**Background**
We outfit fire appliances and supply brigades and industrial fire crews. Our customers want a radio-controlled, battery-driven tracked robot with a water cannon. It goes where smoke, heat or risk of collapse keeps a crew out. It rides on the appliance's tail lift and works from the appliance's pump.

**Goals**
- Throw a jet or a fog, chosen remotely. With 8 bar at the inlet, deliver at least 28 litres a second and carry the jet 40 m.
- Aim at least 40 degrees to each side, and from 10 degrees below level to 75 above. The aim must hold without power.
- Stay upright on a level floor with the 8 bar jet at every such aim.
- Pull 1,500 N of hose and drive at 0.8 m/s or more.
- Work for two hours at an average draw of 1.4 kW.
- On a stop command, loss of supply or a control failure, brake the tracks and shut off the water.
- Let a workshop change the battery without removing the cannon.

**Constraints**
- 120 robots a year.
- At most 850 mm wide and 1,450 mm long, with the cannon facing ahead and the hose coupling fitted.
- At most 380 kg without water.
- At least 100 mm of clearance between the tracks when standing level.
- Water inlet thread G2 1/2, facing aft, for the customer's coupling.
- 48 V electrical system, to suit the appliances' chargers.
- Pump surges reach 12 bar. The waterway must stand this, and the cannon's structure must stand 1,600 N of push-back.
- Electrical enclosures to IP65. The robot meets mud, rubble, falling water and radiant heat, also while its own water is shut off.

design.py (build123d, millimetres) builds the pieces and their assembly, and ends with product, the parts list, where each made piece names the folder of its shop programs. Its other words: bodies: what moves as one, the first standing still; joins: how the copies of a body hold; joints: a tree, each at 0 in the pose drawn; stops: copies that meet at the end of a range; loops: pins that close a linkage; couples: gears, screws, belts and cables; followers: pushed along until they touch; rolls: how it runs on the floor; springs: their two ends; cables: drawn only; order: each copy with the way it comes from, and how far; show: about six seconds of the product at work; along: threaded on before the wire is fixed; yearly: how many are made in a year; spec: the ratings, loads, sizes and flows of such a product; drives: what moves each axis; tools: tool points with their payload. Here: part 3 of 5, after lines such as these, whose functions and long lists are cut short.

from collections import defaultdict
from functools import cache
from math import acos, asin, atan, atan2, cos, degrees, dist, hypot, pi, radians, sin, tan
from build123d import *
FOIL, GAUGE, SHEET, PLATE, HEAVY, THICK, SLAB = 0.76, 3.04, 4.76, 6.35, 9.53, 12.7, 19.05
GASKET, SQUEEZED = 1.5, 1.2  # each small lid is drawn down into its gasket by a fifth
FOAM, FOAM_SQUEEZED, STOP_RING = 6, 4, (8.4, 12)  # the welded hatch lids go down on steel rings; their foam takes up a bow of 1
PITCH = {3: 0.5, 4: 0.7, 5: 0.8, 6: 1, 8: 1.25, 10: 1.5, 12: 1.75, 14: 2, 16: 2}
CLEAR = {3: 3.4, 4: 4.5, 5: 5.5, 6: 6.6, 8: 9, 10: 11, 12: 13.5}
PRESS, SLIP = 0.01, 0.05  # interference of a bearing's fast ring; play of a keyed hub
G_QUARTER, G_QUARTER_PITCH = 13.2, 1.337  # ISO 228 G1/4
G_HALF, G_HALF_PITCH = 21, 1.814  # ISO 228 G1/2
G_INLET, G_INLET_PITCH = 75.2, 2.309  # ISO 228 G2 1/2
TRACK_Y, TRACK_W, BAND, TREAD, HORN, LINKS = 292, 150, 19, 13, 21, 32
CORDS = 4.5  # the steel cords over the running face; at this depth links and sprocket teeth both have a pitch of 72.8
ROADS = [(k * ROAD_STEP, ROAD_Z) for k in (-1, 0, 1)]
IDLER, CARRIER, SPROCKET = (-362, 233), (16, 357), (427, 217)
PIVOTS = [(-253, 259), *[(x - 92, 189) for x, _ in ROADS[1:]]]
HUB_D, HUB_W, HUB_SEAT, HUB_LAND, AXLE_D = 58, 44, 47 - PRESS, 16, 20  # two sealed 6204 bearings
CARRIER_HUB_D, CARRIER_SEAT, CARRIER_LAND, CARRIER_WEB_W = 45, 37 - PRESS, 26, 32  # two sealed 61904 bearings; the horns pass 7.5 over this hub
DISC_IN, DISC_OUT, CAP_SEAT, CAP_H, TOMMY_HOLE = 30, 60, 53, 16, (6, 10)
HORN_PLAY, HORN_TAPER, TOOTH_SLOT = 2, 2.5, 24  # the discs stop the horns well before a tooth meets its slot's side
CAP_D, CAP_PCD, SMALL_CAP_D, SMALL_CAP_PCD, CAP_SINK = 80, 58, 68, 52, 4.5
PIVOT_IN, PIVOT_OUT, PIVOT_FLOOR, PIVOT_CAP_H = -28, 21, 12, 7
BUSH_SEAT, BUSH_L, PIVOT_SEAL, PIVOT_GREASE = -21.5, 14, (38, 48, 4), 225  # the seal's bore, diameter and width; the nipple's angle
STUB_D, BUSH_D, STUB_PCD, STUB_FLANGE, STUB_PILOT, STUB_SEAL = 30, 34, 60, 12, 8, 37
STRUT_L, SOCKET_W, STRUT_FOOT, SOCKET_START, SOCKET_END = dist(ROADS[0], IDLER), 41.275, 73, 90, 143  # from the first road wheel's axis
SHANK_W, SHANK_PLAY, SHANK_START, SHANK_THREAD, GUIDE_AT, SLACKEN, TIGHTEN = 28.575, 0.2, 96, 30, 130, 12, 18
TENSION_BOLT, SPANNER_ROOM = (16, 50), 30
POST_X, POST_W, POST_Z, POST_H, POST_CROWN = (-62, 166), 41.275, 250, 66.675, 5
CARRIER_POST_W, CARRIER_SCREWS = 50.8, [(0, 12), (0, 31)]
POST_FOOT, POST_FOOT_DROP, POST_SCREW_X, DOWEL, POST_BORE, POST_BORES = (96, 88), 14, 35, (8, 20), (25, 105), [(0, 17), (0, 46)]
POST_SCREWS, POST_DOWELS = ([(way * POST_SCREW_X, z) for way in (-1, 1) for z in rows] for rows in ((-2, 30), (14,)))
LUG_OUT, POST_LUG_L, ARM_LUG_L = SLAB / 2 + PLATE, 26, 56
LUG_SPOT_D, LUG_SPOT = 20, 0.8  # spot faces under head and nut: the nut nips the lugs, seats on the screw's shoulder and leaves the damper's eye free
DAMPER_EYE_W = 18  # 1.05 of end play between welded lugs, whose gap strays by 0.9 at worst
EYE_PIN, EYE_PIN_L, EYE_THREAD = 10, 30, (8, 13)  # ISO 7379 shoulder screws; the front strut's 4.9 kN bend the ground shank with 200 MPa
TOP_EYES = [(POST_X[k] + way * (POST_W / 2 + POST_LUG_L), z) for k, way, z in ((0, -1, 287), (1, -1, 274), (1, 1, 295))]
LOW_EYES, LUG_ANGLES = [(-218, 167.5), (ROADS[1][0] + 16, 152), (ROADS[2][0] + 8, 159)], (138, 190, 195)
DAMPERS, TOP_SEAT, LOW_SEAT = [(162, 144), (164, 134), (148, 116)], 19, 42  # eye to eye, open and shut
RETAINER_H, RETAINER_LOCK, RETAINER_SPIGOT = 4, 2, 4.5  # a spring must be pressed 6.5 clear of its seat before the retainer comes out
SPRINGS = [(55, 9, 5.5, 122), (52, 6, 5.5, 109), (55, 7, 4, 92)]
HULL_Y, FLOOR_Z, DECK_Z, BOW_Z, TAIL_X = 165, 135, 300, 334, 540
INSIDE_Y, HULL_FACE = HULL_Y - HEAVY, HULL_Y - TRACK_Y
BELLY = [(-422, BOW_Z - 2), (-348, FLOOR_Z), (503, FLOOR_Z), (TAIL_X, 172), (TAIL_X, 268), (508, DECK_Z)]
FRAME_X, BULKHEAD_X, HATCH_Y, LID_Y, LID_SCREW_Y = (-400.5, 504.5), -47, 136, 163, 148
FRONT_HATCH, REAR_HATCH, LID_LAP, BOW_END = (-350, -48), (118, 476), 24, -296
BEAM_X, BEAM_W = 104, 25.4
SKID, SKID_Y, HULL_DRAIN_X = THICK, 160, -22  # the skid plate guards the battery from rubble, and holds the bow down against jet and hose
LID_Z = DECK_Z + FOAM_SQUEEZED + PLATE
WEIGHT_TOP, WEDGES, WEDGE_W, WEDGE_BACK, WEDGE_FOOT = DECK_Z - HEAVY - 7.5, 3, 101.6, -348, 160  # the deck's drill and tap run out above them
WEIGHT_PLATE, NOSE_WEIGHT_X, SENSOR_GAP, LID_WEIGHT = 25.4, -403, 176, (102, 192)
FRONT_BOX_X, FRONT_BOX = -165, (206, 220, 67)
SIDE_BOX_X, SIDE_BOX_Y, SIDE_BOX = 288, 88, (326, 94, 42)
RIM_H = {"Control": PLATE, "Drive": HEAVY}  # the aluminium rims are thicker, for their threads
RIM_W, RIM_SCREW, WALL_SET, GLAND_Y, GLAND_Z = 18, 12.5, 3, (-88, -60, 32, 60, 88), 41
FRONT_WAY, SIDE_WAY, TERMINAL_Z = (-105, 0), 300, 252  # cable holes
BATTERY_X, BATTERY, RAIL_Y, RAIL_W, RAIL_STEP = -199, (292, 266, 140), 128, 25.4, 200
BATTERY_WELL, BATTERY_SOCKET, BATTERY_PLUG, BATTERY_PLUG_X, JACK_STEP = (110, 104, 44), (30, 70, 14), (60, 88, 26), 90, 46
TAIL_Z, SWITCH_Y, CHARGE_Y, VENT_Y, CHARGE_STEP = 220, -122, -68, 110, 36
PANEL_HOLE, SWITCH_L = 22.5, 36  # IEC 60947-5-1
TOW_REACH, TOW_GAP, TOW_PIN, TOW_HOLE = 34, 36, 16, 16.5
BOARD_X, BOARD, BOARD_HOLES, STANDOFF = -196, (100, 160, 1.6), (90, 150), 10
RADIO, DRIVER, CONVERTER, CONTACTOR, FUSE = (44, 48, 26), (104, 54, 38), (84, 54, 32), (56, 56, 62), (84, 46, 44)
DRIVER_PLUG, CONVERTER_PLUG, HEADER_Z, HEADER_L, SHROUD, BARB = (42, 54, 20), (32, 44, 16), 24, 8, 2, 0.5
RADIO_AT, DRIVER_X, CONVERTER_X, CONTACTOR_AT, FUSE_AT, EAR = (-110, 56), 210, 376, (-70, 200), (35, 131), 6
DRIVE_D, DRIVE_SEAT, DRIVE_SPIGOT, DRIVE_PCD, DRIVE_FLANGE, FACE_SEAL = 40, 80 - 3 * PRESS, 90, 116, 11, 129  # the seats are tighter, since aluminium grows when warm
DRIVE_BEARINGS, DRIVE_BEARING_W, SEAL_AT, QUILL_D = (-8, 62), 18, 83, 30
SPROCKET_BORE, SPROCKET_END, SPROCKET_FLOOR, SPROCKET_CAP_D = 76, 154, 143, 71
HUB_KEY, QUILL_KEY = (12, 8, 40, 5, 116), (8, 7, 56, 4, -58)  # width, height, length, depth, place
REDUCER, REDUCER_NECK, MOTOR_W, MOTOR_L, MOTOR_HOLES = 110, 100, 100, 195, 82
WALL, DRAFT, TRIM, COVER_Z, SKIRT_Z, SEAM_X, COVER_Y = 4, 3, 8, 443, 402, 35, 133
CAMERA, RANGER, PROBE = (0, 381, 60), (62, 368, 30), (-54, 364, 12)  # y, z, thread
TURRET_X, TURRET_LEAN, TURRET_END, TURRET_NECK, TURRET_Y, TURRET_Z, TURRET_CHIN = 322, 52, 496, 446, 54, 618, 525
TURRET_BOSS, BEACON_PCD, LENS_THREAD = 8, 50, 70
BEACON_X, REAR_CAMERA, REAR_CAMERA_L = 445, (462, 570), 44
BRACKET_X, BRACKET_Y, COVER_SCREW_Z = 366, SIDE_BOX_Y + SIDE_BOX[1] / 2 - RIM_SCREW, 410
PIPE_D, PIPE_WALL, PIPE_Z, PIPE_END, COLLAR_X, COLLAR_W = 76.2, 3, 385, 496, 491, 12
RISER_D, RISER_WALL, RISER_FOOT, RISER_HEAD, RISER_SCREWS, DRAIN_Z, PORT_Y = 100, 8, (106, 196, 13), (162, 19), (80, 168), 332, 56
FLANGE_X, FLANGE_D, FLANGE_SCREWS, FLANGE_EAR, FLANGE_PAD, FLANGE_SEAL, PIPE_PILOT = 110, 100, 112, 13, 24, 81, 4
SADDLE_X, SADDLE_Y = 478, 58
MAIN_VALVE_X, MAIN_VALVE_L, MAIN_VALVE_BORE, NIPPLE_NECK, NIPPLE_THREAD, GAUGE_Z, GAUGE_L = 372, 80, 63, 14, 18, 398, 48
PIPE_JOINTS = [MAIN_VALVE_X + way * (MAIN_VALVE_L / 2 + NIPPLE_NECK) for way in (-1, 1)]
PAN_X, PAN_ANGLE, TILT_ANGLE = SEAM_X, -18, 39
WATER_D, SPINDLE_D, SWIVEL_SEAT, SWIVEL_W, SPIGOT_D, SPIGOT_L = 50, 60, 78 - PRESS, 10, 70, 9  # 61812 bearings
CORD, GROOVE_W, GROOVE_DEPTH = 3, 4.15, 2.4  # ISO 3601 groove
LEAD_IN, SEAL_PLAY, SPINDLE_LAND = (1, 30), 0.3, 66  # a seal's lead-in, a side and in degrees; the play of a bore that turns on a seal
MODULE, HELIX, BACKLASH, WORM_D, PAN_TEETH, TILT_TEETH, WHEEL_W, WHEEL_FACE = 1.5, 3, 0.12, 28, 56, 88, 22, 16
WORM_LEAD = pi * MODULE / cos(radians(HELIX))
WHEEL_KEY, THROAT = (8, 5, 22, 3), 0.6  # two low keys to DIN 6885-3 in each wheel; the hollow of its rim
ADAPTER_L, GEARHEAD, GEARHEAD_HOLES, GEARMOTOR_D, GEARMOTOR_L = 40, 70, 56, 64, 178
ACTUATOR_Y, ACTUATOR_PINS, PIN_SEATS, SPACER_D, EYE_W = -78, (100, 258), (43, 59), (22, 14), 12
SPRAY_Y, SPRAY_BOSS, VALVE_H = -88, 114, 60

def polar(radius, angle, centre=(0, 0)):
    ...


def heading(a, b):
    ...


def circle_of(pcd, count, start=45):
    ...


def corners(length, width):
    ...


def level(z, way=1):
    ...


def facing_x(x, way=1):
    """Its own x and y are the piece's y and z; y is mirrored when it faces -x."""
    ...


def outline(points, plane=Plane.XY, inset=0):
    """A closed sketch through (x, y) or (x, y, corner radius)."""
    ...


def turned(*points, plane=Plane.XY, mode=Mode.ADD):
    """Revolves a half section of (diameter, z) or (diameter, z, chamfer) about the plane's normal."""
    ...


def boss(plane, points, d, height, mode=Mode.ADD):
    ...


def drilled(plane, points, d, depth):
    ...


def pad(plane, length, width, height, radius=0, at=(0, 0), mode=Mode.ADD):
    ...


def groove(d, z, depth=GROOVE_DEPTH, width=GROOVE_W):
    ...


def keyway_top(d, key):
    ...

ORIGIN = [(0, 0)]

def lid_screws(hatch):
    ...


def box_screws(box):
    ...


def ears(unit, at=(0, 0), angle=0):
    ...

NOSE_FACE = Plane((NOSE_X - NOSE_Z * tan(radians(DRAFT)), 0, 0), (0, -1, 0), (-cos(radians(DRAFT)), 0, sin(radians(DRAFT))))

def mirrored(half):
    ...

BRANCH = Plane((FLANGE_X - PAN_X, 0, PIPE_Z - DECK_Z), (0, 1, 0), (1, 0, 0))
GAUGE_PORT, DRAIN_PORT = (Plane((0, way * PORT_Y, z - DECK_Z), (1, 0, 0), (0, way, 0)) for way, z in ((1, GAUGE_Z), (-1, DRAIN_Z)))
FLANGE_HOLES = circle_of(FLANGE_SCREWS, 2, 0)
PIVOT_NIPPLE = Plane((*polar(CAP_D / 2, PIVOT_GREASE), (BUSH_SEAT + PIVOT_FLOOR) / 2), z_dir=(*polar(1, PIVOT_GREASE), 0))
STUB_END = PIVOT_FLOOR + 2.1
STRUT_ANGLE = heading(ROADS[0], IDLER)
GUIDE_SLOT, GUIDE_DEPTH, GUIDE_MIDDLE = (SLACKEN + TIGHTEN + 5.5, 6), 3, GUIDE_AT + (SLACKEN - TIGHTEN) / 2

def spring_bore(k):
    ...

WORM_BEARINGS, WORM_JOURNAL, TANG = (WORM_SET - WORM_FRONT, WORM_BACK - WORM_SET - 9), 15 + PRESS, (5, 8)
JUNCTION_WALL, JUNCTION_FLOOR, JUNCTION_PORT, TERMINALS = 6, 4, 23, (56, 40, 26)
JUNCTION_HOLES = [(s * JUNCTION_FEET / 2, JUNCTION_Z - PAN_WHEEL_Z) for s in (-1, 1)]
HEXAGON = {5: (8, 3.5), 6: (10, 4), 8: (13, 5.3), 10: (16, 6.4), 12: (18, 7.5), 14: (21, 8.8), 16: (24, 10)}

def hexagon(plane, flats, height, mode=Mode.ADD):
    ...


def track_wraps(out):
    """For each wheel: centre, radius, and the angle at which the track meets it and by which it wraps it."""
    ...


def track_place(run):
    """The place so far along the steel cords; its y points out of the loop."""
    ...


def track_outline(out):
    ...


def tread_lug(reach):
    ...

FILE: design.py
@cache
def make_track():
    pitch, (_, cord_r, meet, _) = track_outline(CORDS).outer_wire().length / LINKS, track_wraps(CORDS)[0]
    first = cord_r * radians(-meet % 360) % pitch
    cores, gaps = ([track_place(first + (k + half) * pitch) for k in range(LINKS)] for half in (0, 0.5))
    lugs = [tread_lug(TRACK_W / 2), tread_lug(TRACK_W / 2 - 18)]
    inner, outer = TOOTH_SLOT / 2, DISC_IN - HORN_PLAY
    with BuildPart() as horn:
        extrude(outline([(-14, 3), (-5, -HORN), (5, -HORN), (14, 3)]), DISC_IN)
        extrude(outline([(3, inner), (-HORN, inner + HORN_TAPER), (-HORN, outer - HORN_TAPER), (3, outer)], Plane.YZ), 15, both=True, mode=Mode.INTERSECT)
    with BuildPart() as p:
        extrude(track_outline(BAND), TRACK_W / 2, both=True)
        extrude(track_outline(0), TRACK_W / 2, both=True, mode=Mode.SUBTRACT)
        with Locations(*gaps):
            Box(52, 2 * BAND + 2, TOOTH_SLOT, mode=Mode.SUBTRACT)
        add([core * Rot(0, 180 * side, 0) * block for k, core in enumerate(cores) for side in (0, 1) for block in (lugs[(k + side) % 2], horn.part)])
        split(bisect_by=Plane.XZ, keep=Keep.BOTTOM)  # the lugs flatten on the ground
    return p.part


BUFFER, ROD_GUIDE, PISTON, ROD_END, ROD_NECK = 31, 18, 6, 18, 12
ROD_SHOULDER = TOP_SEAT - RETAINER_H + RETAINER_LOCK


def damper_eye():
    boss(Plane.XZ.offset(-DAMPER_EYE_W / 2), ORIGIN, 22, DAMPER_EYE_W)
    drilled(Plane.XZ.offset(SLAB), ORIGIN, EYE_PIN + SLIP, 2 * SLAB)


@cache
def make_damper_body(k):
    seat, pilot, tube = SPRINGS[k][0] - 4, spring_bore(k) - 1, DAMPERS[k][1] - BUFFER
    with BuildPart() as p:
        turned((0, 5), (18, 5), (18, 22), (30, 27), (30, LOW_SEAT - 6), (seat, LOW_SEAT - 6, 2), (seat, LOW_SEAT), (pilot, LOW_SEAT), (pilot, LOW_SEAT + 4), (30, LOW_SEAT + 8), (30, tube, 1),
               (10.1, tube), (10.1, tube - ROD_GUIDE), (20.1, tube - ROD_GUIDE), (20.1, 28), (0, 28))
        damper_eye()
    return p.part


@cache
def make_damper_rod(k):
    collar, piston = TOP_SEAT + RETAINER_SPIGOT + RETAINER_LOCK + 0.5, BUFFER + ROD_GUIDE + DAMPERS[k][0] - DAMPERS[k][1]
    with BuildPart() as p:
        turned((0, 5), (ROD_END, 5), (ROD_END, ROD_SHOULDER), (ROD_NECK, ROD_SHOULDER), (ROD_NECK, collar), (28, collar), (26, BUFFER), (10, BUFFER), (10, piston), (20, piston), (20, piston + PISTON), (0, piston + PISTON))
        damper_eye()
    return p.part


@cache
def make_spring_retainer(k):
    seat, spigot, back, end = SPRINGS[k][0] - 4, spring_bore(k) - 1, TOP_SEAT - RETAINER_H, TOP_SEAT + RETAINER_SPIGOT
    with BuildPart() as p:  # its recess locks over the rod end, and its spigot stands in the spring
        turned((ROD_NECK, ROD_SHOULDER), (ROD_END + 0.2, ROD_SHOULDER), (ROD_END + 0.2, back), (seat, back + 1), (seat, TOP_SEAT), (spigot, TOP_SEAT), (spigot, end, 0.5), (ROD_NECK, end))
        pad(level(back), seat, ROD_NECK, end - back, at=(seat / 2, 0), mode=Mode.SUBTRACT)
    return p.part


REDUCER_MID, MOTOR_SHAFT = -HEAVY - REDUCER / 2, (19, 40)
REDUCER_INPUT = Plane((-REDUCER_NECK, 0, REDUCER_MID), (0, 1, 0), (-1, 0, 0))


@cache
def make_reducer_case():
    with BuildPart() as p:
        pad(level(-HEAVY), REDUCER, REDUCER, -REDUCER, 10)
        boss(REDUCER_INPUT, ORIGIN, MOTOR_W - 4, -REDUCER_NECK)
        pad(REDUCER_INPUT, MOTOR_W, MOTOR_W, -18, 6)
        drilled(level(-HEAVY), ORIGIN, 54, 6)
        drilled(level(-HEAVY), ORIGIN, 45.1, REDUCER)
        drilled(level(REDUCER_MID + 20), ORIGIN, 70.1, 40)
        drilled(REDUCER_INPUT, ORIGIN, 32.1, REDUCER_NECK)
        drilled(REDUCER_INPUT.offset(-20), ORIGIN, 44.1, 20)
        drilled(REDUCER_INPUT, ORIGIN, 80, 4)
        drilled(REDUCER_INPUT, corners(MOTOR_HOLES, MOTOR_HOLES), 8, 18)
        drilled(level(-HEAVY), circle_of(DRIVE_PCD, 4), 8, 20)
    return p.part


@cache
def make_reducer_output():
    top, low = -HEAVY - 6, -HEAVY - REDUCER
    with BuildPart() as p:
        turned((QUILL_D, low), (45, low), (45, REDUCER_MID - 19.9), (70, REDUCER_MID - 19.9), (70, REDUCER_MID + 19.9), (45, REDUCER_MID + 19.9), (45, top), (QUILL_D, top, 1))
        pad(level(low), keyway_top(QUILL_D, QUILL_KEY), QUILL_KEY[0], REDUCER, at=(keyway_top(QUILL_D, QUILL_KEY) / 2, 0), mode=Mode.SUBTRACT)
    return p.part


def motor_stub(mode):
    boss(Plane.XY, ORIGIN, MOTOR_SHAFT[0], -MOTOR_SHAFT[1], mode)
    pad(level(-5), 6, 6, 5 - MOTOR_SHAFT[1], at=(9, 0), mode=mode)


@cache
def make_reducer_input():
    with BuildPart() as p:
        turned((0, 35.2 - REDUCER_NECK), (32, 35.2 - REDUCER_NECK), (32, -39.9), (44, -39.9), (44, -20.1), (32, -20.1), (32, -5), (0, -5))
        motor_stub(Mode.SUBTRACT)
    return p.part


@cache
def make_drive_motor():
    with BuildPart() as p:
        boss(level(-3), ORIGIN, 80, 3)
        pad(Plane.XY, MOTOR_W, MOTOR_W, 10, 6)
        turned((0, 10), (MOTOR_W - 2, 10), (MOTOR_W - 2, 130), (92, 130), (92, 166), (70, 166), (70, MOTOR_L, 4), (0, MOTOR_L))  # stator, brake, encoder
        pad(level(90), 30, 20, 34, 3, (0, 55))
        turned((0, -3), (19.1, -3), (19.1, 18), (50.2, 18), (50.2, 122), (0, 122), mode=Mode.SUBTRACT)
        drilled(level(10), corners(MOTOR_HOLES, MOTOR_HOLES), CLEAR[8], 10)
    return p.part


@cache
def make_drive_rotor():
    with BuildPart() as p:
        turned((0, 0), (19, 0), (19, 18.1), (50, 18.1), (50, 121.9), (0, 121.9))
        motor_stub(Mode.ADD)
    return p.part


def wheel_section(teeth, z):
    """The teeth at this height off the middle plane. Each flank is the involute that rolls on the worm's own section there."""
    pitch_r, worm_r = teeth * WORM_LEAD / (2 * pi), WORM_D / 2
    wrap, clearing_r = asin(z / worm_r), worm_r + 1.25 * MODULE
    root_r, tip_r = pitch_r + worm_r - clearing_r * cos(asin(z / clearing_r)), pitch_r + MODULE + THROAT * (2 * z / WHEEL_FACE) ** 2

    def flank(gap, way):
        slope = tan(radians(20)) * cos(wrap) + way * tan(radians(HELIX)) * sin(wrap)
        foot = WORM_LEAD * (gap + 0.5 + wrap / (2 * pi)) + way * (WORM_LEAD / 4 + BACKLASH / 2 - slope * worm_r * (1 - cos(wrap)))
        rolls = [(r, acos(pitch_r * cos(atan(slope)) / r)) for r in (root_r, (root_r + tip_r) / 2, tip_r)]
        return [(*polar(r, degrees(foot / pitch_r + way * (tan(roll) - roll - slope + atan(slope)))), z) for r, roll in rolls]

    edges = []
    for k in range(teeth):
        rise, fall, following = flank(k - 1, 1), flank(k, -1), flank(k, 1)
        edges += [Edge.make_three_point_arc(*rise), Edge.make_line(rise[2], fall[2]), Edge.make_three_point_arc(*fall[::-1]), Edge.make_line(fall[0], following[0])]
    return Wire(edges)


@cache
def make_worm_wheel(teeth):
    with BuildPart() as p:  # throated: the teeth wrap the worm and touch it along a line
        add(Solid.make_loft([wheel_section(teeth, k * WHEEL_FACE / 4) for k in range(-2, 3)]))
        boss(level(-WHEEL_W / 2), ORIGIN, SPINDLE_LAND + 1, WHEEL_W)
        turned((0, -WHEEL_W / 2), (SPINDLE_D + 1, -WHEEL_W / 2), (SPINDLE_D + SLIP, 0.5 - WHEEL_W / 2), (SPINDLE_D + SLIP, WHEEL_W / 2 - 0.5), (SPINDLE_D + 1, WHEEL_W / 2), (0, WHEEL_W / 2), mode=Mode.SUBTRACT)
        pad(level(-WHEEL_W / 2), 2 * keyway_top(SPINDLE_D, WHEEL_KEY), WHEEL_KEY[0], WHEEL_W, mode=Mode.SUBTRACT)
    return p.part


GEARMOTOR_PLUG = (0, 42, 34)


@cache
def make_gear_motor():
    with BuildPart() as p:
        turned((0, -3), (25.9, -3), (25.9, 0), (GEARMOTOR_D, 0), *groove(GEARMOTOR_D, 22, 1, 1.5), *groove(GEARMOTOR_D, 78, 1, 1.5), (GEARMOTOR_D, GEARMOTOR_L, 2), (0, GEARMOTOR_L))
        pad(Plane.XY, GEARHEAD, GEARHEAD, 6, 5)
        boss(Plane(GEARMOTOR_PLUG, z_dir=(0, -1, 0)), ORIGIN, 16, 14)
        turned((0, -3), (14.1, -3), (14.1, 12), (30.1, 12), (30.1, 40), (0, 40), mode=Mode.SUBTRACT)
        drilled(level(6), corners(GEARHEAD_HOLES, GEARHEAD_HOLES), CLEAR[5], 6)
    return p.part


@cache
def make_gear_motor_shaft():
    end = 10.5 - ADAPTER_L
    with BuildPart() as p:
        turned((0, end), (14, end), (14, 12.1), (30, 12.1), (30, 39.9), (0, 39.9))
        pad(level(end), 13, TANG[0] - 0.05, 1 - TANG[1])
    return p.part


ACTUATOR_L, ACTUATOR_DROP = ACTUATOR_PINS[1] - ACTUATOR_PINS[0], 56


def actuator_eye(z):
    boss(Plane.XZ.offset(-EYE_W / 2), [(0, z)], 16, EYE_W)
    drilled(Plane.XZ.offset(EYE_W), [(0, z)], 6.1, 2 * EYE_W)


@cache
def make_actuator():
    with BuildPart() as p:
        turned((0, 0), (12, 0), (12, 12), (22, 12), (22, 112, 1), (0, 112))
        for z, height, inset in ((12, 14, 0), (26, 1, 0.8), (27, 31, 0)):  # cover, seam and gear case
            extrude(outline(mirrored([(-84, 12), (-70, 26), (-24, 26), (20, 18, 8)]), level(z), inset), height)
        boss(level(12), mirrored([(-70, 19), (-26, 20), (13, 13)]), 6, -2.5)
        extrude(outline([polar(27.5, 22.5 + a, (-ACTUATOR_DROP, 0)) for a in range(0, 360, 45)], level(58)), 92)
        boss(facing_x(-78, -1), [(0, 112)], 15, 16)
        drilled(level(112), ORIGIN, 16.1, 70)
        actuator_eye(0)
    return p.part


@cache
def make_actuator_rod():
    with BuildPart() as p:
        turned((0, 42), (16, 42), (16, ACTUATOR_L - 10), (12, ACTUATOR_L - 9), (12, ACTUATOR_L), (0, ACTUATOR_L))
        actuator_eye(ACTUATOR_L)
    return p.part


COIL = Plane((0, 0, VALVE_H / 2), (1, 0, 0), (0, 1, 0))


def valve_stem(mode):
    pad(COIL.offset(32), 12, 12, 40, mode=mode)
    boss(COIL.offset(72), ORIGIN, 20, 5, mode)


@cache
def make_valve_body():
    with BuildPart() as p:
        turned((0, -9), (G_HALF, -9), (G_HALF, 0), (32, 0), (32, 10), (46, 18), (46, 42), (32, 50), (32, VALVE_H), (0, VALVE_H))
        hexagon(Plane.XY, 36, 10)
        hexagon(level(VALVE_H), 36, -10)
        pad(COIL.offset(12), 48, 44, 20, 4)
        boss(COIL.offset(32), corners(40, 36), 5, 2.5)  # bonnet screws
        pad(COIL, 6, 38, -25, 2)  # cast rib
        valve_stem(Mode.ADD)
        drilled(level(VALVE_H), ORIGIN, G_HALF, 14)
        drilled(level(VALVE_H), ORIGIN, 13, VALVE_H + 9)
    return p.part


@cache
def make_valve_coil():
    with BuildPart() as p:
        pad(COIL.offset(32), 36, 32, 62, 5)
        turned((0, 94), (18, 94), (18, 118, 3), (0, 118), plane=COIL)
        hexagon(COIL.offset(104), 20, 8)
        valve_stem(Mode.SUBTRACT)
    return p.part


MAIN_VALVE_DRIVE, MAIN_VALVE_NECK = (80, 148, 56), 45  # motor, gears and return spring lie across the pipe


@cache
def make_main_valve():
    end, floor = MAIN_VALVE_L / 2, MAIN_VALVE_L / 2 - NIPPLE_THREAD - 1
    with BuildPart() as p:
        boss(Plane.XY, ORIGIN, 30, MAIN_VALVE_NECK)
        pad(level(MAIN_VALVE_NECK), *MAIN_VALVE_DRIVE, 6)
        turned(*mirrored([(0, end), (86, end, 1)]), plane=Plane.YZ)
        turned(*mirrored([(0, end), (G_INLET, end), (G_INLET, floor), (MAIN_VALVE_BORE, floor)]), plane=Plane.YZ, mode=Mode.SUBTRACT)
        drilled(level(70), ORIGIN, 10.1, 108)
    return p.part


@cache
def make_main_valve_disc():
    with BuildPart() as p:
        Sphere((MAIN_VALVE_BORE - SLIP) / 2, rotation=(90, 0, 0))
        Box(MAIN_VALVE_BORE, 6, MAIN_VALVE_BORE, mode=Mode.INTERSECT)
        boss(level(69.9), ORIGIN, 10, -107.8)
    return p.part


@cache
def make_pressure_transmitter():
    with BuildPart() as p:
        turned((0, -10), (G_QUARTER, -10, 1), (G_QUARTER, 0), (20, 0), (20, GAUGE_L, 3), (0, GAUGE_L))
        hexagon(Plane.XY, 22, 9)
    return p.part


@cache
def make_sensor(d, length, head_d, head):
    """A threaded barrel behind z = 0, and a head with its window in front."""
    with BuildPart() as p:
        turned((0, -length), (d, -length, 1), *([(d, 0), (head_d, 0)] if head_d != d else []), (head_d, head, 1), (0.68 * d, head), (0.68 * d, head - 2), (0, head - 2))
    return p.part


@cache
def make_rear_camera():
    with BuildPart() as p:
        add(make_sensor(CAMERA[2], REAR_CAMERA_L, 70, 3))
        for way in (-1, 1):
            drilled(facing_x(way * CAMERA[2] / 2, way), [(0, REAR_CAMERA[0] - TURRET_END)], 5, 12)
    return p.part


@cache
def make_beacon_base():
    with BuildPart() as p:
        turned((0, -4), (20, -4, 0.5), (20, 0), (82, 0), (82, 17, 1), (LENS_THREAD, 17), (LENS_THREAD, 3), (0, 3))
        drilled(level(3), circle_of(BEACON_PCD, 3, 0), CLEAR[4], 3)
    return p.part


@cache
def make_beacon_lens():
    ribs = [(37.5 - 0.2 * k - dip, 41 + 4 * k - 2.5 * dip) for k in range(1, 5) for dip in (0.8, 0)]
    with BuildPart() as p:
        revolve(outline([(0, 9), (LENS_THREAD / 2, 9), (LENS_THREAD / 2, 17), (40, 17), (39, 40), (37.5, 41), *ribs, (35, 91, 30), (0, 91)], Plane.XZ), Axis.Z)
    return p.part


def whip(foot, coils, height):
    with BuildPart() as p:
        turned((0, -12), (10, -12), (10, 0), *foot, *[c for z in coils for c in ((4, z), (12, z + 6), (12, z + 56), (4, z + 62))], (3, height), (0, height))
    return p.part


@cache
def make_command_whip():
    return whip([(19, 0), (19, 100), (20, 100), (20, 118), (15, 120), (14, 198), (4, 202)], [507], 1030)


@cache
def make_video_whip():
    return whip([(13, 0), (13, 82), (22, 84), (22, 116), (13, 124), (13, 140), (10, 142), (10, 205), (4, 212)], [246, 574], 845)


TRUNNIONS = [Plane((0, way * 64, 108), z_dir=(0, way, 0)) for way in (-1, 1)]


@cache
def make_hose_swivel():
    with BuildPart() as p:
        turned((G_INLET, 0), (98, 0, 2), (98, 28), (104, 28), *groove(104, 31, 1, 1.5), (104, 66), (116, 78), *groove(116, 86, 1, 1.5), (116, 96, 3), (104, 96), (106, 110), (102, 128), (110, 128, 2),
               *groove(110, 134, 1, 1.5), (110, 172, 2), (G_INLET, 172), (G_INLET, 192), (63, 192), (63, 27), (G_INLET, 27))
        for way in (-1, 1):
            turned((0, -24), (34, -24), (34, 0, 2), (0, 0), plane=TRUNNIONS[way > 0])
            drilled(TRUNNIONS[way > 0], ORIGIN, 10, 14)
            for d, z in ((104, 44), (110, 158)):  # the screws that close its ball races
                boss(facing_x(way * (d / 2 + 1), way), [(0, z)], 9, -3)
                hexagon(Plane((way * (d / 2 + 1), 0, z), z_dir=(way, 0, 0)), 4, -3, Mode.SUBTRACT)
    return p.part


@cache
def make_hose_coupling():
    with BuildPart() as p:  # DN80 push-in male
        turned((G_INLET, 0), (112, 0, 2), *groove(112, 20, 1, 1.5), (112, 30, 2), (96, 30), (96, 50), (114, 50, 1), (114, 55, 1), (92, 55), (92, 88), (84, 88), (84, 100), (89, 100), (89, 120, 2), (74, 120), (63, 21), (G_INLET, 21))
    return p.part


CLIP_WIRE, CLIP_Z = 2.5, -TOW_GAP - 2 * HEAVY - 2


@cache
def make_tow_pin():
    with BuildPart() as p:
        turned((0, -66), (TOW_PIN, -66, 3), (TOW_PIN, 0), (24, 0), (24, 10, 2), (0, 10))
        drilled(facing_x(TOW_PIN / 2), [(0, CLIP_Z)], CLIP_WIRE + 0.5, TOW_PIN)
        with Locations(Location((0, 0, 21), (0, 90, 0))):
            Torus(14, 2.5)
    return p.part


@cache
def make_tow_clip():
    hug = (TOW_PIN + CLIP_WIRE) / 2
    with BuildPart() as p:
        with BuildLine() as wire:
            leg = Line((-16, 0), (28, 0))
            eye = JernArc(leg @ 1, leg % 1, hug / 2, 180)
            back = Line(eye @ 1, (0, hug))
            bow = JernArc(back @ 1, back % 1, hug, 50)
            JernArc(bow @ 1, bow % 1, 4, -95)
        with BuildSketch(facing_x(-16)):
            Circle(CLIP_WIRE / 2)
        sweep(path=wire.line)
    return p.part


BATTERY_SEAT = Plane((BATTERY_PLUG_X, 0, BATTERY[2] - BATTERY_WELL[2]))


def keyed(plane, length, width, height, mode=Mode.ADD):
    """A connector's insert; one corner is cut off, so that it mates one way only."""
    x, y = length / 2, width / 2
    extrude(outline([(-x, -y), (x - 4, -y), (x, 4 - y), (x, y), (-x, y)], plane), height, mode=mode)


@cache
def make_battery():
    length, width, height = BATTERY
    with BuildPart() as p:
        pad(Plane.XY, length - 20, 2 * RAIL_Y - RAIL_W - 2, THICK, 6)
        pad(level(THICK), length, width, height - THICK, 6)
        for x, y in corners(RAIL_STEP, width):
            pad(level(THICK), CLEAR[8], CLEAR[8] + width - 2 * RAIL_Y, 4, CLEAR[8] / 2, (x, y), Mode.SUBTRACT)
            pad(level(THICK + 4), 22, 32, height, 4, (x, y), Mode.SUBTRACT)
        for y in (-width / 3, width / 3):  # the handles, folded down into their wells
            pad(level(height), 150, 64, -20, 8, (0, y), Mode.SUBTRACT)
            pad(level(height - 20), 130, 44, 8, 12, (0, y))
            pad(level(height - 20), 114, 28, 8, 4, (0, y), Mode.SUBTRACT)
        pad(level(height), 2 * BATTERY_WELL[0], BATTERY_WELL[1], -BATTERY_WELL[2], 8, (length / 2, 0), Mode.SUBTRACT)
        keyed(BATTERY_SEAT, *BATTERY_SOCKET)
        drilled(BATTERY_SEAT, circle_of(JACK_STEP, 2, 0), 5, 10)
    return p.part


@cache
def make_battery_plug():
    with BuildPart() as p:  # drawn upward through the front hatch, and laid aft through the bulkhead's notch while the pack is lifted
        pad(Plane.XY, *BATTERY_PLUG, 5)
        pad(level(BATTERY_PLUG[2]), 12, 70, 7, 3)
        keyed(Plane.XY, *BATTERY_SOCKET, Mode.SUBTRACT)
        drilled(level(8), circle_of(JACK_STEP, 2, 0), CLEAR[5], 8)
        boss(level(8), circle_of(JACK_STEP, 2, 0), 10, BATTERY_PLUG[2], Mode.SUBTRACT)
    return p.part


@cache
def make_unit(size):
    """An electrical unit with two mounting ears."""
    with BuildPart() as p:
        pad(Plane.XY, *size, 2)
        pad(Plane.XY, size[0] + 4 * EAR - 2, 16, 3, 3)
        drilled(level(3), ears(size), CLEAR[4], 3)
    return p.part


def header(plane, plug_size, mode=Mode.ADD):
    width, height = (size - 2 * SHROUD for size in plug_size[1:])
    keyed(plane, width, height, HEADER_L, mode)
    extrude(plane * outline([(height / 2, 2), (height / 2 + BARB, 2), (height / 2, 5)], Plane.YZ), 5, both=True, mode=mode)


def header_face(size):
    return Plane((size[0] / 2 - HEADER_L, 0, HEADER_Z), (0, 1, 0), (1, 0, 0))


@cache
def make_plugged_unit(size, plug_size):
    with BuildPart() as p:
        add(make_unit(size))
        pad(header_face(size), size[1], size[2], HEADER_L, mode=Mode.SUBTRACT)
        header(header_face(size), plug_size)
    return p.part


@cache
def make_unit_plug(size):
    with BuildPart() as p:  # its leads leave downward, and it passes the hole in the rear lid
        pad(Plane.XY, *size[1:], size[0], 2)
        header(Plane.XY, size, Mode.SUBTRACT)
        for x in (-7, 7):  # these slits free its latch
            pad(Plane.XY, 1, 2 * SHROUD, HEADER_L, at=(x, size[2] / 2), mode=Mode.SUBTRACT)
    return p.part


@cache
def make_terminal_block():
    with BuildPart() as p:
        pad(Plane.XY, *TERMINALS, 2)
        pad(Plane.XY, TERMINALS[0], 72, 2, 2)
        drilled(level(2), JUNCTION_HOLES, CLEAR[5], 2)
    return p.part


@cache
def make_panel_switch(head_d, grip):
    with BuildPart() as p:
        turned((0, -SWITCH_L), (22, -SWITCH_L, 1), (22, 0), (29, 0), (29, 8, 1), (20, 8), (20, 14), (head_d, 14), (head_d, 14 + grip, 3), (0, 14 + grip))
    return p.part


@cache
def make_main_switch():
    with BuildPart() as p:
        add(make_panel_switch(22, 8))
        pad(level(14), 9, 44, 12, 3, (0, -11))  # the key's lever
    return p.part


@cache
def make_vent():
    with BuildPart() as p:
        turned((17, -14), (22, -14, 1), (22, 0), (32, 0), (32, 10, 2), (0, 10), (0, 7), (17, 7))
    return p.part


@cache
def make_charge_socket():
    with BuildPart() as p:
        pad(Plane.XY, 46, 80, 4, 4)
        pad(Plane.XY, 27, 80, 36, 4)
        pad(level(36), 17, 66, -2, 3, mode=Mode.SUBTRACT)
        pad(level(22), 22, 24, 3, 6, (0, 42))  # the cap's latch
        pad(level(22), 16, 10, 3, 3, (0, 46), Mode.SUBTRACT)
        boss(Plane.XY, ORIGIN, 22, -18)
        drilled(level(4), corners(CHARGE_STEP, CHARGE_STEP), CLEAR[4], 4)
    return p.part


# Where each copy stands, in the order in which it is fitted
# Every metal thread without a locking patch or insert, the pan gland's too, is set in anaerobic compound. It locks the thread, and seals
# the pipe threads and the holes that are tapped through a wall. The post feet, worm caps and motor adapters are bedded on it

places, bodies, after_track, where = defaultdict(list), defaultdict(list, hull=[]), defaultdict(list), {}
joins, joints, loops, couples, stops, springs, followers, drives, order = [], [], [], [], [], [], [], [], []
UP, AHEAD, ASTERN, ACROSS, FLIP = Vector(0, 0, 1), Vector(-1, 0, 0), Vector(1, 0, 0), Vector(0, -1, 0), Rot(180, 0, 0)


def along(at, *local):
    return (at * Pos(*(local or (0, 0, 1)))).position - at.position


def copy(piece, at, body="hull"):
    places[piece].append(at)
    name = f"{piece}-{len(places[piece])}"
    bodies[body].append(name)
    where[name] = at
    return name


def put(steps, names, way, travel=150, **more):
    steps.append({"put": names, "path": way, **more} if isinstance(way, list) else {"put": names, "from": way, "travel": travel, **more})
    return names


def fit(steps, piece, at, body="hull", way=None, travel=150, **held):
    """One copy, which comes from its own +z unless a way is given; held names its joins."""
    name = put(steps, [copy(piece, at, body)], along(at) if way is None else way, travel)[0]
    joins.extend([name, other, how] for how, others in held.items() for other in others)
    return name


def fasten(steps, piece, at, points=ORIGIN, body="hull", travel=45, via=()):
    return put(steps, [copy(piece, at * Pos(x, y, 0), body) for x, y in points], [along(at) * travel, *via] if via else along(at), travel)


def mount(steps, group, inner, way, travel=300, **more):
    steps.append({"group": group, "steps": inner})
    put(steps, ["@" + group], way, travel, **more)


def joint(name, kind, on, moves, at, axis, **more):
    joints.append({"name": name, "type": kind, "on": on, "moves": moves, "at": at.position, "axis": axis, **more})


def bearing(steps, size, at, shaft, housing, way=None, travel=150):
    """Both rings at once; shaft and housing are (body, copy that the ring is pressed to, or None)."""
    rings = [copy(f"Bearing {size} {ring}", at, seat[0]) for ring, seat in (("inner", shaft), ("outer", housing))]
    joins.extend([ring, seat[1], "press"] for ring, seat in zip(rings, (shaft, housing)) if seat[1])
    return put(steps, rings, along(at) if way is None else way, travel)


def station(side, point, out=0):
    """z outward from the track's centre plane, at an axis (x, z)."""
    return Plane((point[0], side * (TRACK_Y + out), point[1]), (1, 0, 0), (0, side, 0)).location


def upright(side, point, angle=0, lift=0):
    """In the track's centre plane as seen from the left, whichever side it is on."""
    return Plane((point[0], side * TRACK_Y - lift, point[1]), (1, 0, 0), (0, -1, 0)).location * Rot(0, 0, angle)


TOW = Plane((TAIL_X + TOW_REACH, 0, TAIL_Z), (-1, 0, 0), (0, 1, 0)).location  # the pin draws to the right, clear of the hose


def weld_hull():
    belly = fit(order, "Belly", Pos())
    for k in range(WEDGES):
        fit(order, "Bow weight", Plane.XZ.offset((k - WEDGES / 2) * WEDGE_W).location, way=ASTERN, weld=[belly])  # MAG, stitched at top and foot
    bulkhead = fit(order, "Bulkhead", facing_x(BULKHEAD_X).location, way=UP, travel=250, weld=[belly])
    for s in (-1, 1):
        fit(order, "Battery rail", Pos(BATTERY_X, s * RAIL_Y, FLOOR_Z + SHEET), travel=250, weld=[belly])
        fit(order, "Tow lug", TOW * Pos(0, 0, s * (TOW_GAP + HEAVY) / 2 - HEAVY / 2), way=ASTERN, weld=[belly])
    sides = [fit(order, "Hull side", Plane.XZ.offset(y).location, way=ACROSS * (y / abs(y)), weld=[belly, bulkhead]) for y in (INSIDE_Y, -HULL_Y)]
    for side, y in zip(sides, (INSIDE_Y - SLAB, -INSIDE_Y)):
        fit(order, "Side weight", Plane.XZ.offset(y).location, way=UP, travel=250, weld=[side])
    beam = fit(order, "Crossbeam", Pos(BEAM_X, 0, DECK_Z - HEAVY - BEAM_W / 2), weld=sides)
    fit(order, "Deck frame", Pos(0, 0, DECK_Z - HEAVY), weld=[belly, bulkhead, beam, *sides])  # MAG; its seams are dressed flush for the gaskets
    fit(order, "Skid plate", Pos(0, 0, FLOOR_Z - SKID), way=-UP, weld=sides)
    slope = heading(*BELLY[:2])
    fit(order, "Bow lip", Pos(BELLY[0][0], 0, BELLY[0][1]) * Rot(0, -slope, 0) * FLIP, weld=[belly])
    fit(order, "Nose plate", NOSE_FACE.offset(-WALL - PLATE).location, way=UP, weld=[belly])
    fit(order, "Nose weight", facing_x(NOSE_WEIGHT_X).location, way=UP, weld=sides)  # MAG, along the sides' top edges, clear of the lid


def fit_disc(steps, end, name, disc, travels=(150, 150)):
    lid, pcd = ("Carrier cap", SMALL_CAP_PCD) if disc == "Carrier roller" else ("Wheel cap", CAP_PCD)
    fitted = fit(steps, disc, end, name, travel=travels[0])
    fasten(steps, "Wheel bolt", end * Pos(0, 0, CAP_SEAT), body=name)
    fit(steps, lid, end * Pos(0, 0, CAP_SEAT), name, travel=travels[1])
    fasten(steps, "Screw M4x20", end * Pos(0, 0, CAP_SEAT + CAP_H - CAP_SINK), circle_of(pcd, 4), name)
    return fitted


def wheel(steps, side, point, hub, on, name, disc, clock=0, shaft="Wheel axle", size="6204", land=HUB_LAND):
    """The outer disc waits until the track is on."""
    centre = station(side, point) * Rot(0, 0, clock)
    spindle = fit(steps, shaft, centre, name)
    for end in (centre * FLIP, centre):
        bearing(steps, size, end * Pos(0, 0, land / 2), (name, spindle), (on, hub))
    discs = [fit_disc(steps, centre * FLIP, name, disc, (35, 20)), fit_disc(after_track[side], centre, name, disc)]
    joint(name, "hinge", on, name, centre, ACROSS)
    return name, discs


def lugs(steps, piece, side, eye, angle, body, to):
    return [fit(steps, piece, upright(side, eye, angle, way * SLAB / 2) * turn, body, ACROSS * way, weld=[to]) for way, turn in ((1, Location()), (-1, FLIP))]


def pin_eye(steps, side, eye, body):
    fasten(steps, "Shoulder screw", station(side, eye, LUG_OUT - LUG_SPOT), body=body, travel=60)
    fasten(steps, "Lock nut M8", station(side, eye, LUG_SPOT - LUG_OUT) * FLIP, body=body, travel=15)


def swing(k, length):
    """The turn of arm k at which its damper has this length."""
    near, far = dist(PIVOTS[k], LOW_EYES[k]), dist(PIVOTS[k], TOP_EYES[k])
    spread = [degrees(acos((near ** 2 + far ** 2 - n ** 2) / (2 * near * far))) for n in (dist(TOP_EYES[k], LOW_EYES[k]), length)]
    return round(spread[0] - spread[1], 2)


DAMPER_PIECES = [("Front damper body", "Front damper rod", "Front spring retainer"), ("Damper body", "Damper rod", "Spring retainer"), ("Rear damper body", "Rear damper rod", "Rear spring retainer")]


def damper(steps, side, k, arm):
    length, slope = dist(TOP_EYES[k], LOW_EYES[k]), heading(LOW_EYES[k], TOP_EYES[k])
    low, top = (upright(side, eye, angle) * Plane.YZ.location for eye, angle in ((LOW_EYES[k], slope), (TOP_EYES[k], slope + 180)))
    tube, rod = f"{arm} damper", f"{arm} damper rod"
    parts, inner = [copy(DAMPER_PIECES[k][0], low, tube), copy(DAMPER_PIECES[k][1], top, rod)], []
    put(inner, parts[:], along(low))
    parts.append(fit(inner, ("Front", "Middle", "Rear")[k] + " spring", low * Pos(0, 0, LOW_SEAT)))
    fit(inner, DAMPER_PIECES[k][2], top, rod, [along(top) * (RETAINER_LOCK + 0.2), along(top, -50, 0, 0)])  # with the spring pressed back
    mount(steps, f"{arm} strut", inner, along(low))
    pin_eye(steps, side, LOW_EYES[k], arm)
    joint(rod, "hinge", "hull", rod, top, ACROSS)
    joint(tube, "slide", rod, tube, low, along(low), range=[length - end for end in DAMPERS[k]])
    loops.append({"between": [tube, arm], "at": low.position, "axis": ACROSS})
    stops.extend({"joint": arm, "at": swing(k, end), "between": parts[:2]} for end in DAMPERS[k])
    springs.append({"copy": parts[2], "from": [tube, where[parts[2]].position], "to": [rod, (top * Pos(0, 0, TOP_SEAT)).position]})


def strut_line(side):
    return station(side, ROADS[0]) * Rot(0, 0, -side * STRUT_ANGLE)

def idler_strut(steps, side, hand, crank, foot):
    """The idler's shank slides in the crank's socket. Its bolt, whose head lies open between idler and road wheel, pushes it out against the track."""
    strut, jack, inner, line = f"{hand} idler strut", f"{hand} tension bolt", [], strut_line(side)
    ahead, head, lead = along(line, 1, 0, 0), STRUT_FOOT + HEXAGON[TENSION_BOLT[0]][1], PITCH[TENSION_BOLT[0]]
    shank = fit(inner, "Idler shank", line, strut)
    hub = fit(inner, "Wheel hub", station(side, IDLER), strut, ahead, weld=[shank])
    bolt = fit(inner, "Tension bolt", line * facing_x(head, -1).location, jack)
    idler = wheel(inner, side, IDLER, hub, strut, f"{hand} idler", "Idler wheel")
    mount(steps, strut, inner, ahead)
    guide = fasten(steps, "Guide screw", line * Pos(GUIDE_AT, 0, SHANK_W / 2 - GUIDE_DEPTH + 12.2), body=crank)[0]
    joint(strut, "slide", crank, strut, line * Pos(GUIDE_AT, 0, 0), ahead, range=[-SLACKEN, TIGHTEN])
    joint(jack, "screw", strut, jack, line * Pos(SHANK_START, 0, 0), -ahead, range=[-360 * SLACKEN / lead, 360 * TIGHTEN / lead], pitch=lead)
    followers.append({"joint": strut, "between": [bolt, foot], "toward": -1})  # the track keeps the bolt's head on the strut's foot
    stops.extend({"joint": strut, "at": end, "between": [shank, guide]} for end in (-SLACKEN, TIGHTEN))
    return idler


def swing_arm(side, hand, k):
    place = ("front", "middle", "rear")[k]
    arm, steps, wheels, pivot, out = f"{hand} {place} arm", [], [], station(side, PIVOTS[k]), Vector(0, side, 0)
    line = upright(side, PIVOTS[k], heading(PIVOTS[k], ROADS[k]), -SLAB / 2) if k else upright(side, ROADS[0], STRUT_ANGLE, -SLAB / 2)
    clock = (0 if k else 180 - side * heading(IDLER, PIVOTS[0])) - 90 * (side > 0)
    web = foot = fit(steps, "Arm web" if k else "Crank web", line, arm)
    eye = fit(steps, "Pivot hub", pivot * Rot(0, 0, clock), arm, weld=[web])
    if not k:
        foot = fit(steps, "Strut foot", strut_line(side), arm, weld=[web])
        fit(steps, "Idler socket", strut_line(side), arm, weld=[web])
    hub = fit(steps, "Wheel hub", station(side, ROADS[k]), arm, weld=[foot])
    lugs(steps, "Arm lug", side, LOW_EYES[k], LUG_ANGLES[k], arm, web)
    for seat in (pivot * Pos(0, 0, PIVOT_FLOOR), pivot * Pos(0, 0, BUSH_SEAT) * FLIP):
        fit(steps, "Bush", seat, arm, press=[eye])
    fit(steps, "Pivot seal", pivot * Pos(0, 0, PIVOT_IN), arm, -out, press=[eye])
    fasten(steps, "Grease nipple", where[eye] * PIVOT_NIPPLE.location, body=arm)
    damper(steps, side, k, arm)
    if not k:
        wheels.append(idler_strut(steps, side, hand, arm, foot))
    wheels.append(wheel(steps, side, ROADS[k], hub, arm, f"{hand} {place} wheel", "Road wheel", clock=(20, 25, -20)[k]))
    fit(order, "O-ring 38", pivot * Pos(0, 0, HULL_FACE + GROOVE_DEPTH / 2))
    fit(order, "Pivot stub", pivot)
    fasten(order, "Screw M8x20", pivot * Pos(0, 0, HULL_FACE + STUB_FLANGE), circle_of(STUB_PCD, 4))
    mount(order, arm, steps, out)
    fit(order, "Washer M12", pivot * Pos(0, 0, STUB_END), travel=12)
    fasten(order, "Bolt M12x20", pivot * Pos(0, 0, STUB_END + 3))
    fit(order, "Pivot cap", where[eye] * Pos(0, 0, PIVOT_OUT), arm)
    fasten(order, "Screw M4x10", where[eye] * Pos(0, 0, PIVOT_OUT + PIVOT_CAP_H - CAP_SINK), circle_of(CAP_PCD, 4), arm)
    joint(arm, "hinge", "hull", arm, pivot, ACROSS, range=[swing(k, end) for end in DAMPERS[k]])
    return wheels


def post(side, name, steps, x, screws):
    mount(order, name, steps, UP)
    inside = Plane((x, side * INSIDE_Y, POST_Z), (side, 0, 0), (0, -side, 0)).location
    for column in sorted({across for across, _ in screws}):
        bridged = FRONT_HATCH[1] < x + side * column < REAR_HATCH[0]
        fasten(order, "Sealing screw M10x25", inside, [at for at in screws if at[0] == column], via=[ASTERN * 50, UP * -50, ASTERN * DRIVER_X, UP * 300] * bridged)


def suspension(side, hand):
    wheels = [w for k in range(3) for w in swing_arm(side, hand, k)]
    standing = [Plane((x, side * TRACK_Y, POST_Z), (-side, 0, 0), (0, side, 0)).location for x in (*POST_X, CARRIER[0])]
    for k, eyes in enumerate((TOP_EYES[:1], TOP_EYES[1:])):
        steps = []
        bar = fit(steps, "Spring post", standing[k])
        for eye in eyes:
            lugs(steps, "Post lug", side, eye, 180 * (eye[0] > POST_X[k]), "hull", bar)
        foot = fit(steps, "Post foot", standing[k] * Pos(0, 0, HULL_FACE), way=-along(standing[k]), weld=[bar])
        post(side, f"{hand} spring post {k + 1}", steps, POST_X[k], POST_SCREWS)
        for dowel in fasten(order, "Dowel", standing[k] * Pos(0, 0, HULL_FACE + THICK - DOWEL[1] - 1), POST_DOWELS):
            joins.extend([dowel, plate, "press"] for plate in (foot, f"Hull side-{1 + (side > 0)}"))
        for eye in eyes:
            pin_eye(order, side, eye, "hull")
    steps = []
    bar = fit(steps, "Carrier post", standing[2])
    web = fit(steps, "Carrier web", upright(side, CARRIER, 0, -SLAB / 2), way=UP, weld=[bar])
    hub = fit(steps, "Carrier hub", station(side, CARRIER), weld=[web])
    wheels.append(wheel(steps, side, CARRIER, hub, "hull", f"{hand} carrier", "Carrier roller", 45, "Carrier axle", "61904", CARRIER_LAND))
    post(side, f"{hand} carrier post", steps, CARRIER[0], CARRIER_SCREWS)
    return wheels


def final_drive(side, hand):
    name, rotor, steps, out = f"{hand} sprocket", f"{hand} motor", [], Vector(0, side, 0)
    face = station(side, SPROCKET, HULL_FACE)
    neck = Plane((face * REDUCER_INPUT.location).position, (0, -1, 0), AHEAD).location
    gearing = put(steps, [copy("Reducer case", face), copy("Reducer output", face, name), copy("Reducer input", neck, rotor)], UP)
    motor = put(steps, [copy("Drive motor", neck), copy("Drive rotor", neck, rotor)], AHEAD)
    fasten(steps, "Screw M8x25", neck * Pos(0, 0, 10), corners(MOTOR_HOLES, MOTOR_HOLES))
    mount(order, f"{hand} gear motor", steps, [out * -25, AHEAD * 10, UP * 250])
    steps = []
    housing = fit(steps, "Drive housing", face)
    for z, way in zip(DRIVE_BEARINGS, (-out, out)):
        bearing(steps, "6208", face * Pos(0, 0, z), (name, None), ("hull", housing), way)
    fit(steps, "Lip seal", face * Pos(0, 0, SEAL_AT), press=[housing])
    steps.insert(2, {"put": [copy("Drive spacer", face * Pos(0, 0, DRIVE_BEARINGS[0] + DRIVE_BEARING_W), name)], "from": out, "travel": 150})
    fit(steps, "Drive shaft", face, name, -out, 200)
    for piece, d, key in (("Hub key", DRIVE_D, HUB_KEY), ("Quill key", QUILL_D, QUILL_KEY)):
        fit(steps, piece, face * Pos(d / 2 - key[3], 0, key[4]), name, ASTERN)
    fit(steps, "O-ring 130", face * Pos(0, 0, GROOVE_DEPTH / 2), way=-out)
    mount(order, f"{hand} output", steps, out)
    fasten(order, "Sealing screw M8x20", face * Pos(0, 0, DRIVE_FLANGE), circle_of(DRIVE_PCD, 4, 0))
    fasten(order, "Sealing screw M8x35", face * Pos(0, 0, DRIVE_FLANGE), circle_of(DRIVE_PCD, 4))
    joint(name, "hinge", "hull", name, face, ACROSS)
    joint(rotor, "hinge", "hull", rotor, neck, AHEAD)
    couples.append({"follows": rotor, "drive": name, "ratio": 40 * side, "between": gearing[:0:-1], "unit": True})
    drives.append({"joint": name, "by": motor, "rated": 160, "peak": 300, "speed": 450, "brake": True})


def lay_track(side, hand, wheels):
    """The endless track is wrapped round the loose sprocket, and both are pushed on from the side with the idler run back. The outer discs follow."""
    drive, steps, face = f"{hand} sprocket", [], station(side, SPROCKET, HULL_FACE)
    hub = fit(steps, "Sprocket hub", face, drive)
    sprocket = fit(steps, "Sprocket", station(side, SPROCKET, -THICK / 2), drive, weld=[hub])
    track = copy("Track", upright(side, (0, 0)))
    steps.append({"put": [track], "in_place": "wound"})
    mount(order, f"{hand} track", steps, along(face))
    fit(order, "Washer M14", face * Pos(0, 0, SPROCKET_FLOOR), drive)
    fasten(order, "Bolt M14x25", face * Pos(0, 0, SPROCKET_FLOOR + 5), body=drive)
    fit(order, "Sprocket gasket", face * Pos(0, 0, SPROCKET_END), drive)
    fit(order, "Sprocket cap", face * Pos(0, 0, SPROCKET_END + SQUEEZED), drive)
    fasten(order, "Screw M4x10", face * Pos(0, 0, SPROCKET_END + SQUEEZED + PIVOT_CAP_H - CAP_SINK), circle_of(CAP_PCD, 4), drive)
    order.extend(after_track[side])
    for name, discs in wheels:
        couples.append({"follows": name, "drive": drive, "between": [discs[1], sprocket], "belt": track})


def unit(piece, size, at, screw="Screw M4x8"):
    name = fit(order, piece, at, travel=180)
    fasten(order, screw, at * Pos(0, 0, 3), ears(size), travel=180)
    return name


def tail_fittings():
    tail = facing_x(TAIL_X).location
    for piece, y in (("Main switch", SWITCH_Y), ("Hull vent", VENT_Y)):
        fit(order, piece, tail * Pos(y, TAIL_Z, 0))
        fasten(order, "Panel nut M22", tail * Pos(y, TAIL_Z, -SHEET) * FLIP, travel=90, via=[ACROSS * y, UP * 250])
    fit(order, "Charge socket", tail * Pos(CHARGE_Y, TAIL_Z, 0))
    fasten(order, "Screw M4x10", tail * Pos(CHARGE_Y, TAIL_Z, 4), corners(CHARGE_STEP, CHARGE_STEP))
    fasten(order, "Drain plug", Pos(HULL_DRAIN_X, 0, FLOOR_Z) * FLIP)
    unit("Contactor", CONTACTOR, facing_x(BULKHEAD_X + SHEET).location * Pos(*CONTACTOR_AT, 0))


def close_hatch(end, hatch, lift, kind, box, centres, posts=(), looms=(), weighted=False):
    fit(order, f"{end} gasket", Pos(0, 0, DECK_Z))
    fasten(order, "Stop ring", Pos(0, 0, DECK_Z), lid_screws(hatch))
    steps = []
    lid = fit(steps, f"{end} lid", Pos(0, 0, DECK_Z + FOAM_SQUEEZED))
    for centre in centres:
        first = fit(steps, f"{kind} box wall", Pos(*centre, LID_Z), weld=[lid])
        second = fit(steps, f"{kind} box wall", Location((*centre, LID_Z), (0, 0, 180)), weld=[lid, first])
        fit(steps, f"{kind} box rim", Pos(*centre, LID_Z + box[2]), weld=[first, second])
    for y in posts:
        fit(steps, "Saddle post", Pos(SADDLE_X, y, LID_Z), weld=[lid])
    if weighted:
        fit(steps, "Lid weight", Pos(0, 0, LID_Z), weld=[lid])  # MAG, a short stitch at each end
    for at in looms:
        fit(steps, "Loom socket", at)
        fasten(steps, "Panel nut M36", at * Pos(0, 0, -PLATE) * FLIP)
        fit(steps, "Loom plug", at, way=-UP)
    away = AHEAD if hatch[1] < PAN_X else ASTERN  # each lid comes out from under the riser, which stays on the deck with the monitor
    mount(order, f"{end.lower()} lid", steps, [UP * lift, away * 25, UP * 300])
    fasten(order, "Bolt M8x18", Pos(0, 0, LID_Z), lid_screws(hatch), travel=25)


def close_box(kind, box, centre, screw, aerial=0):
    rim, steps = Pos(*centre, LID_Z + box[2] + RIM_H[kind]), []
    fit(order, f"{kind} box gasket", rim)
    lid = fit(steps if aerial else order, f"{kind} box lid", rim * Pos(0, 0, SQUEEZED))
    if aerial:
        fit(steps, "Aerial bracket", Pos(0, aerial * BRACKET_Y, 0), weld=[lid])
        mount(order, f"lid with {lid}", steps, UP)
    fasten(order, screw, rim * Pos(0, 0, SQUEEZED + SHEET), box_screws(box), travel=25)


OUTLETS = {-1: (None, "range", "camera", "heat", None), 1: ("monitor", "left aerial", "right aerial", "turret", "water")}
PACK = Pos(BATTERY_X, 0, FLOOR_Z + SHEET)


def electrics():
    fit(order, "Battery", PACK, travel=320)
    fasten(order, "Screw M8x16", PACK * Pos(0, 0, THICK + 4), corners(RAIL_STEP, 2 * RAIL_Y))
    fit(order, "Battery plug", PACK * BATTERY_SEAT.location)
    fasten(order, "Screw M5x16", PACK * BATTERY_SEAT.offset(8).location, circle_of(JACK_STEP, 2, 0))
    close_hatch("Front", FRONT_HATCH, 100, "Control", FRONT_BOX, [(FRONT_BOX_X, 0)], looms=[Pos(*FRONT_WAY, LID_Z)], weighted=True)
    close_hatch("Rear", REAR_HATCH, 10, "Drive", SIDE_BOX, [(SIDE_BOX_X, s * SIDE_BOX_Y) for s in (-1, 1)], (-SADDLE_Y, SADDLE_Y))
    for way in (-1, 1):
        wall = facing_x(FRONT_BOX_X + way * (FRONT_BOX[0] / 2 - WALL_SET), way).location * Pos(0, LID_Z + GLAND_Z, 0)
        for y, name in zip(GLAND_Y, OUTLETS[way]):
            for piece in ["Blanking plug"] if not name else ["Aerial socket", "Aerial plug"] if "aerial" in name else ["Panel socket", "Cable plug"]:
                fasten(order, piece, wall, [(y, 0)], travel=10 if way > 0 and "plug" in piece else 18, via=[UP * 55, AHEAD * 60, UP * 150] * (way > 0))
    unit("Fuse holder", FUSE, Pos(*FUSE_AT, DECK_Z))  # on the open deck, where a hand reaches it between cover and track
    fasten(order, "Standoff", Pos(BOARD_X, 0, LID_Z), corners(*BOARD_HOLES))
    fit(order, "Control board", Pos(BOARD_X, 0, LID_Z + STANDOFF))
    fasten(order, "Screw M3x6", Pos(BOARD_X, 0, LID_Z + STANDOFF + BOARD[2]), corners(*BOARD_HOLES))
    for side, radio, converter in ((-1, "Command radio", "Converter 24 V"), (1, "Video radio", "Converter 12 V")):
        unit(radio, RADIO, Location((RADIO_AT[0], side * RADIO_AT[1], LID_Z), (0, 0, 90)))
        for piece, size, x, turn, its_plug in (("Motor driver", DRIVER, DRIVER_X, 0, "Driver plug"), (converter, CONVERTER, CONVERTER_X, 180, "Converter plug")):
            fitted = unit(piece, size, Location((x, side * SIDE_BOX_Y, LID_Z), (0, 0, turn)), "Screw M4x10")
            face = where[fitted] * header_face(size).location
            fit(order, its_plug, face, way=[along(face) * (HEADER_L + 1), UP * 80], snap=[fitted])
        close_box("Drive", SIDE_BOX, (SIDE_BOX_X, side * SIDE_BOX_Y), "Screw M5x16", side)
    close_box("Control", FRONT_BOX, (FRONT_BOX_X, 0), "Screw M5x12")


MAIN_VALVE, RISER = Pos(MAIN_VALVE_X, 0, PIPE_Z), Pos(PAN_X, 0, DECK_Z)
GAUGE_SEAT, PIPE_SEAT = RISER * GAUGE_PORT.location, RISER * BRANCH.location


def riser():
    fit(order, "Riser", RISER)
    fasten(order, "Screw M10x25", RISER * Pos(0, 0, RISER_FOOT[2]), corners(*RISER_SCREWS))
    fasten(order, "Drain plug", RISER * DRAIN_PORT.location)


def waterway():
    steps, (ahead, astern, inlet) = [], (facing_x(x).location * Pos(0, PIPE_Z, 0) for x in (*PIPE_JOINTS, COLLAR_X))
    pipe = fit(steps, "Feed pipe", PIPE_SEAT * Pos(0, 0, -PIPE_PILOT))
    fit(steps, "Pipe flange", PIPE_SEAT, way=AHEAD, weld=[pipe])  # TIG, all round on its open back
    fit(steps, "Valve nipple", ahead, weld=[pipe])
    valve = put(steps, [copy("Main valve", MAIN_VALVE), copy("Main valve disc", MAIN_VALVE, "main valve")], ASTERN)
    inner = []
    stub = fit(inner, "Inlet pipe", astern)
    fit(inner, "Valve nipple", astern * FLIP, weld=[stub])
    fit(inner, "Inlet nipple", inlet, weld=[stub])
    mount(steps, "inlet", inner, ASTERN)
    fit(order, "Pressure transmitter", GAUGE_SEAT, way=[along(GAUGE_SEAT) * 40, UP * 150])
    fit(order, "O-ring 82", PIPE_SEAT * Pos(0, 0, -GROOVE_DEPTH / 2), way=[ASTERN * 8, UP * 150])
    fit(order, "Pipe strap", Location((SADDLE_X, 0, PIPE_Z), (180, 0, 90)), way=UP)
    mount(order, "feed pipe", steps, [ASTERN * (PIPE_PILOT + 0.5), UP * 300])
    fasten(order, "Screw M10x25", PIPE_SEAT * Pos(0, 0, HEAVY), FLANGE_HOLES)
    fit(order, "Pipe strap", Location((SADDLE_X, 0, PIPE_Z), (0, 0, 90)))
    fasten(order, "Bolt M6x20", Pos(SADDLE_X, 0, PIPE_Z + SHEET), [(0, s * SADDLE_Y) for s in (-1, 1)])
    swivel = fit(order, "Hose swivel", inlet * Pos(0, 0, COLLAR_W))
    for trunnion in TRUNNIONS:
        fasten(order, "Bolt M10x12", where[swivel] * trunnion.location)
    fit(order, "Hose coupling", inlet * Pos(0, 0, COLLAR_W + 172))
    joint("main valve", "hinge", "hull", "main valve", MAIN_VALVE, UP, range=[0, 90])
    drives.append({"joint": "main valve", "by": valve, "rated": 20, "peak": 25, "speed": 15})
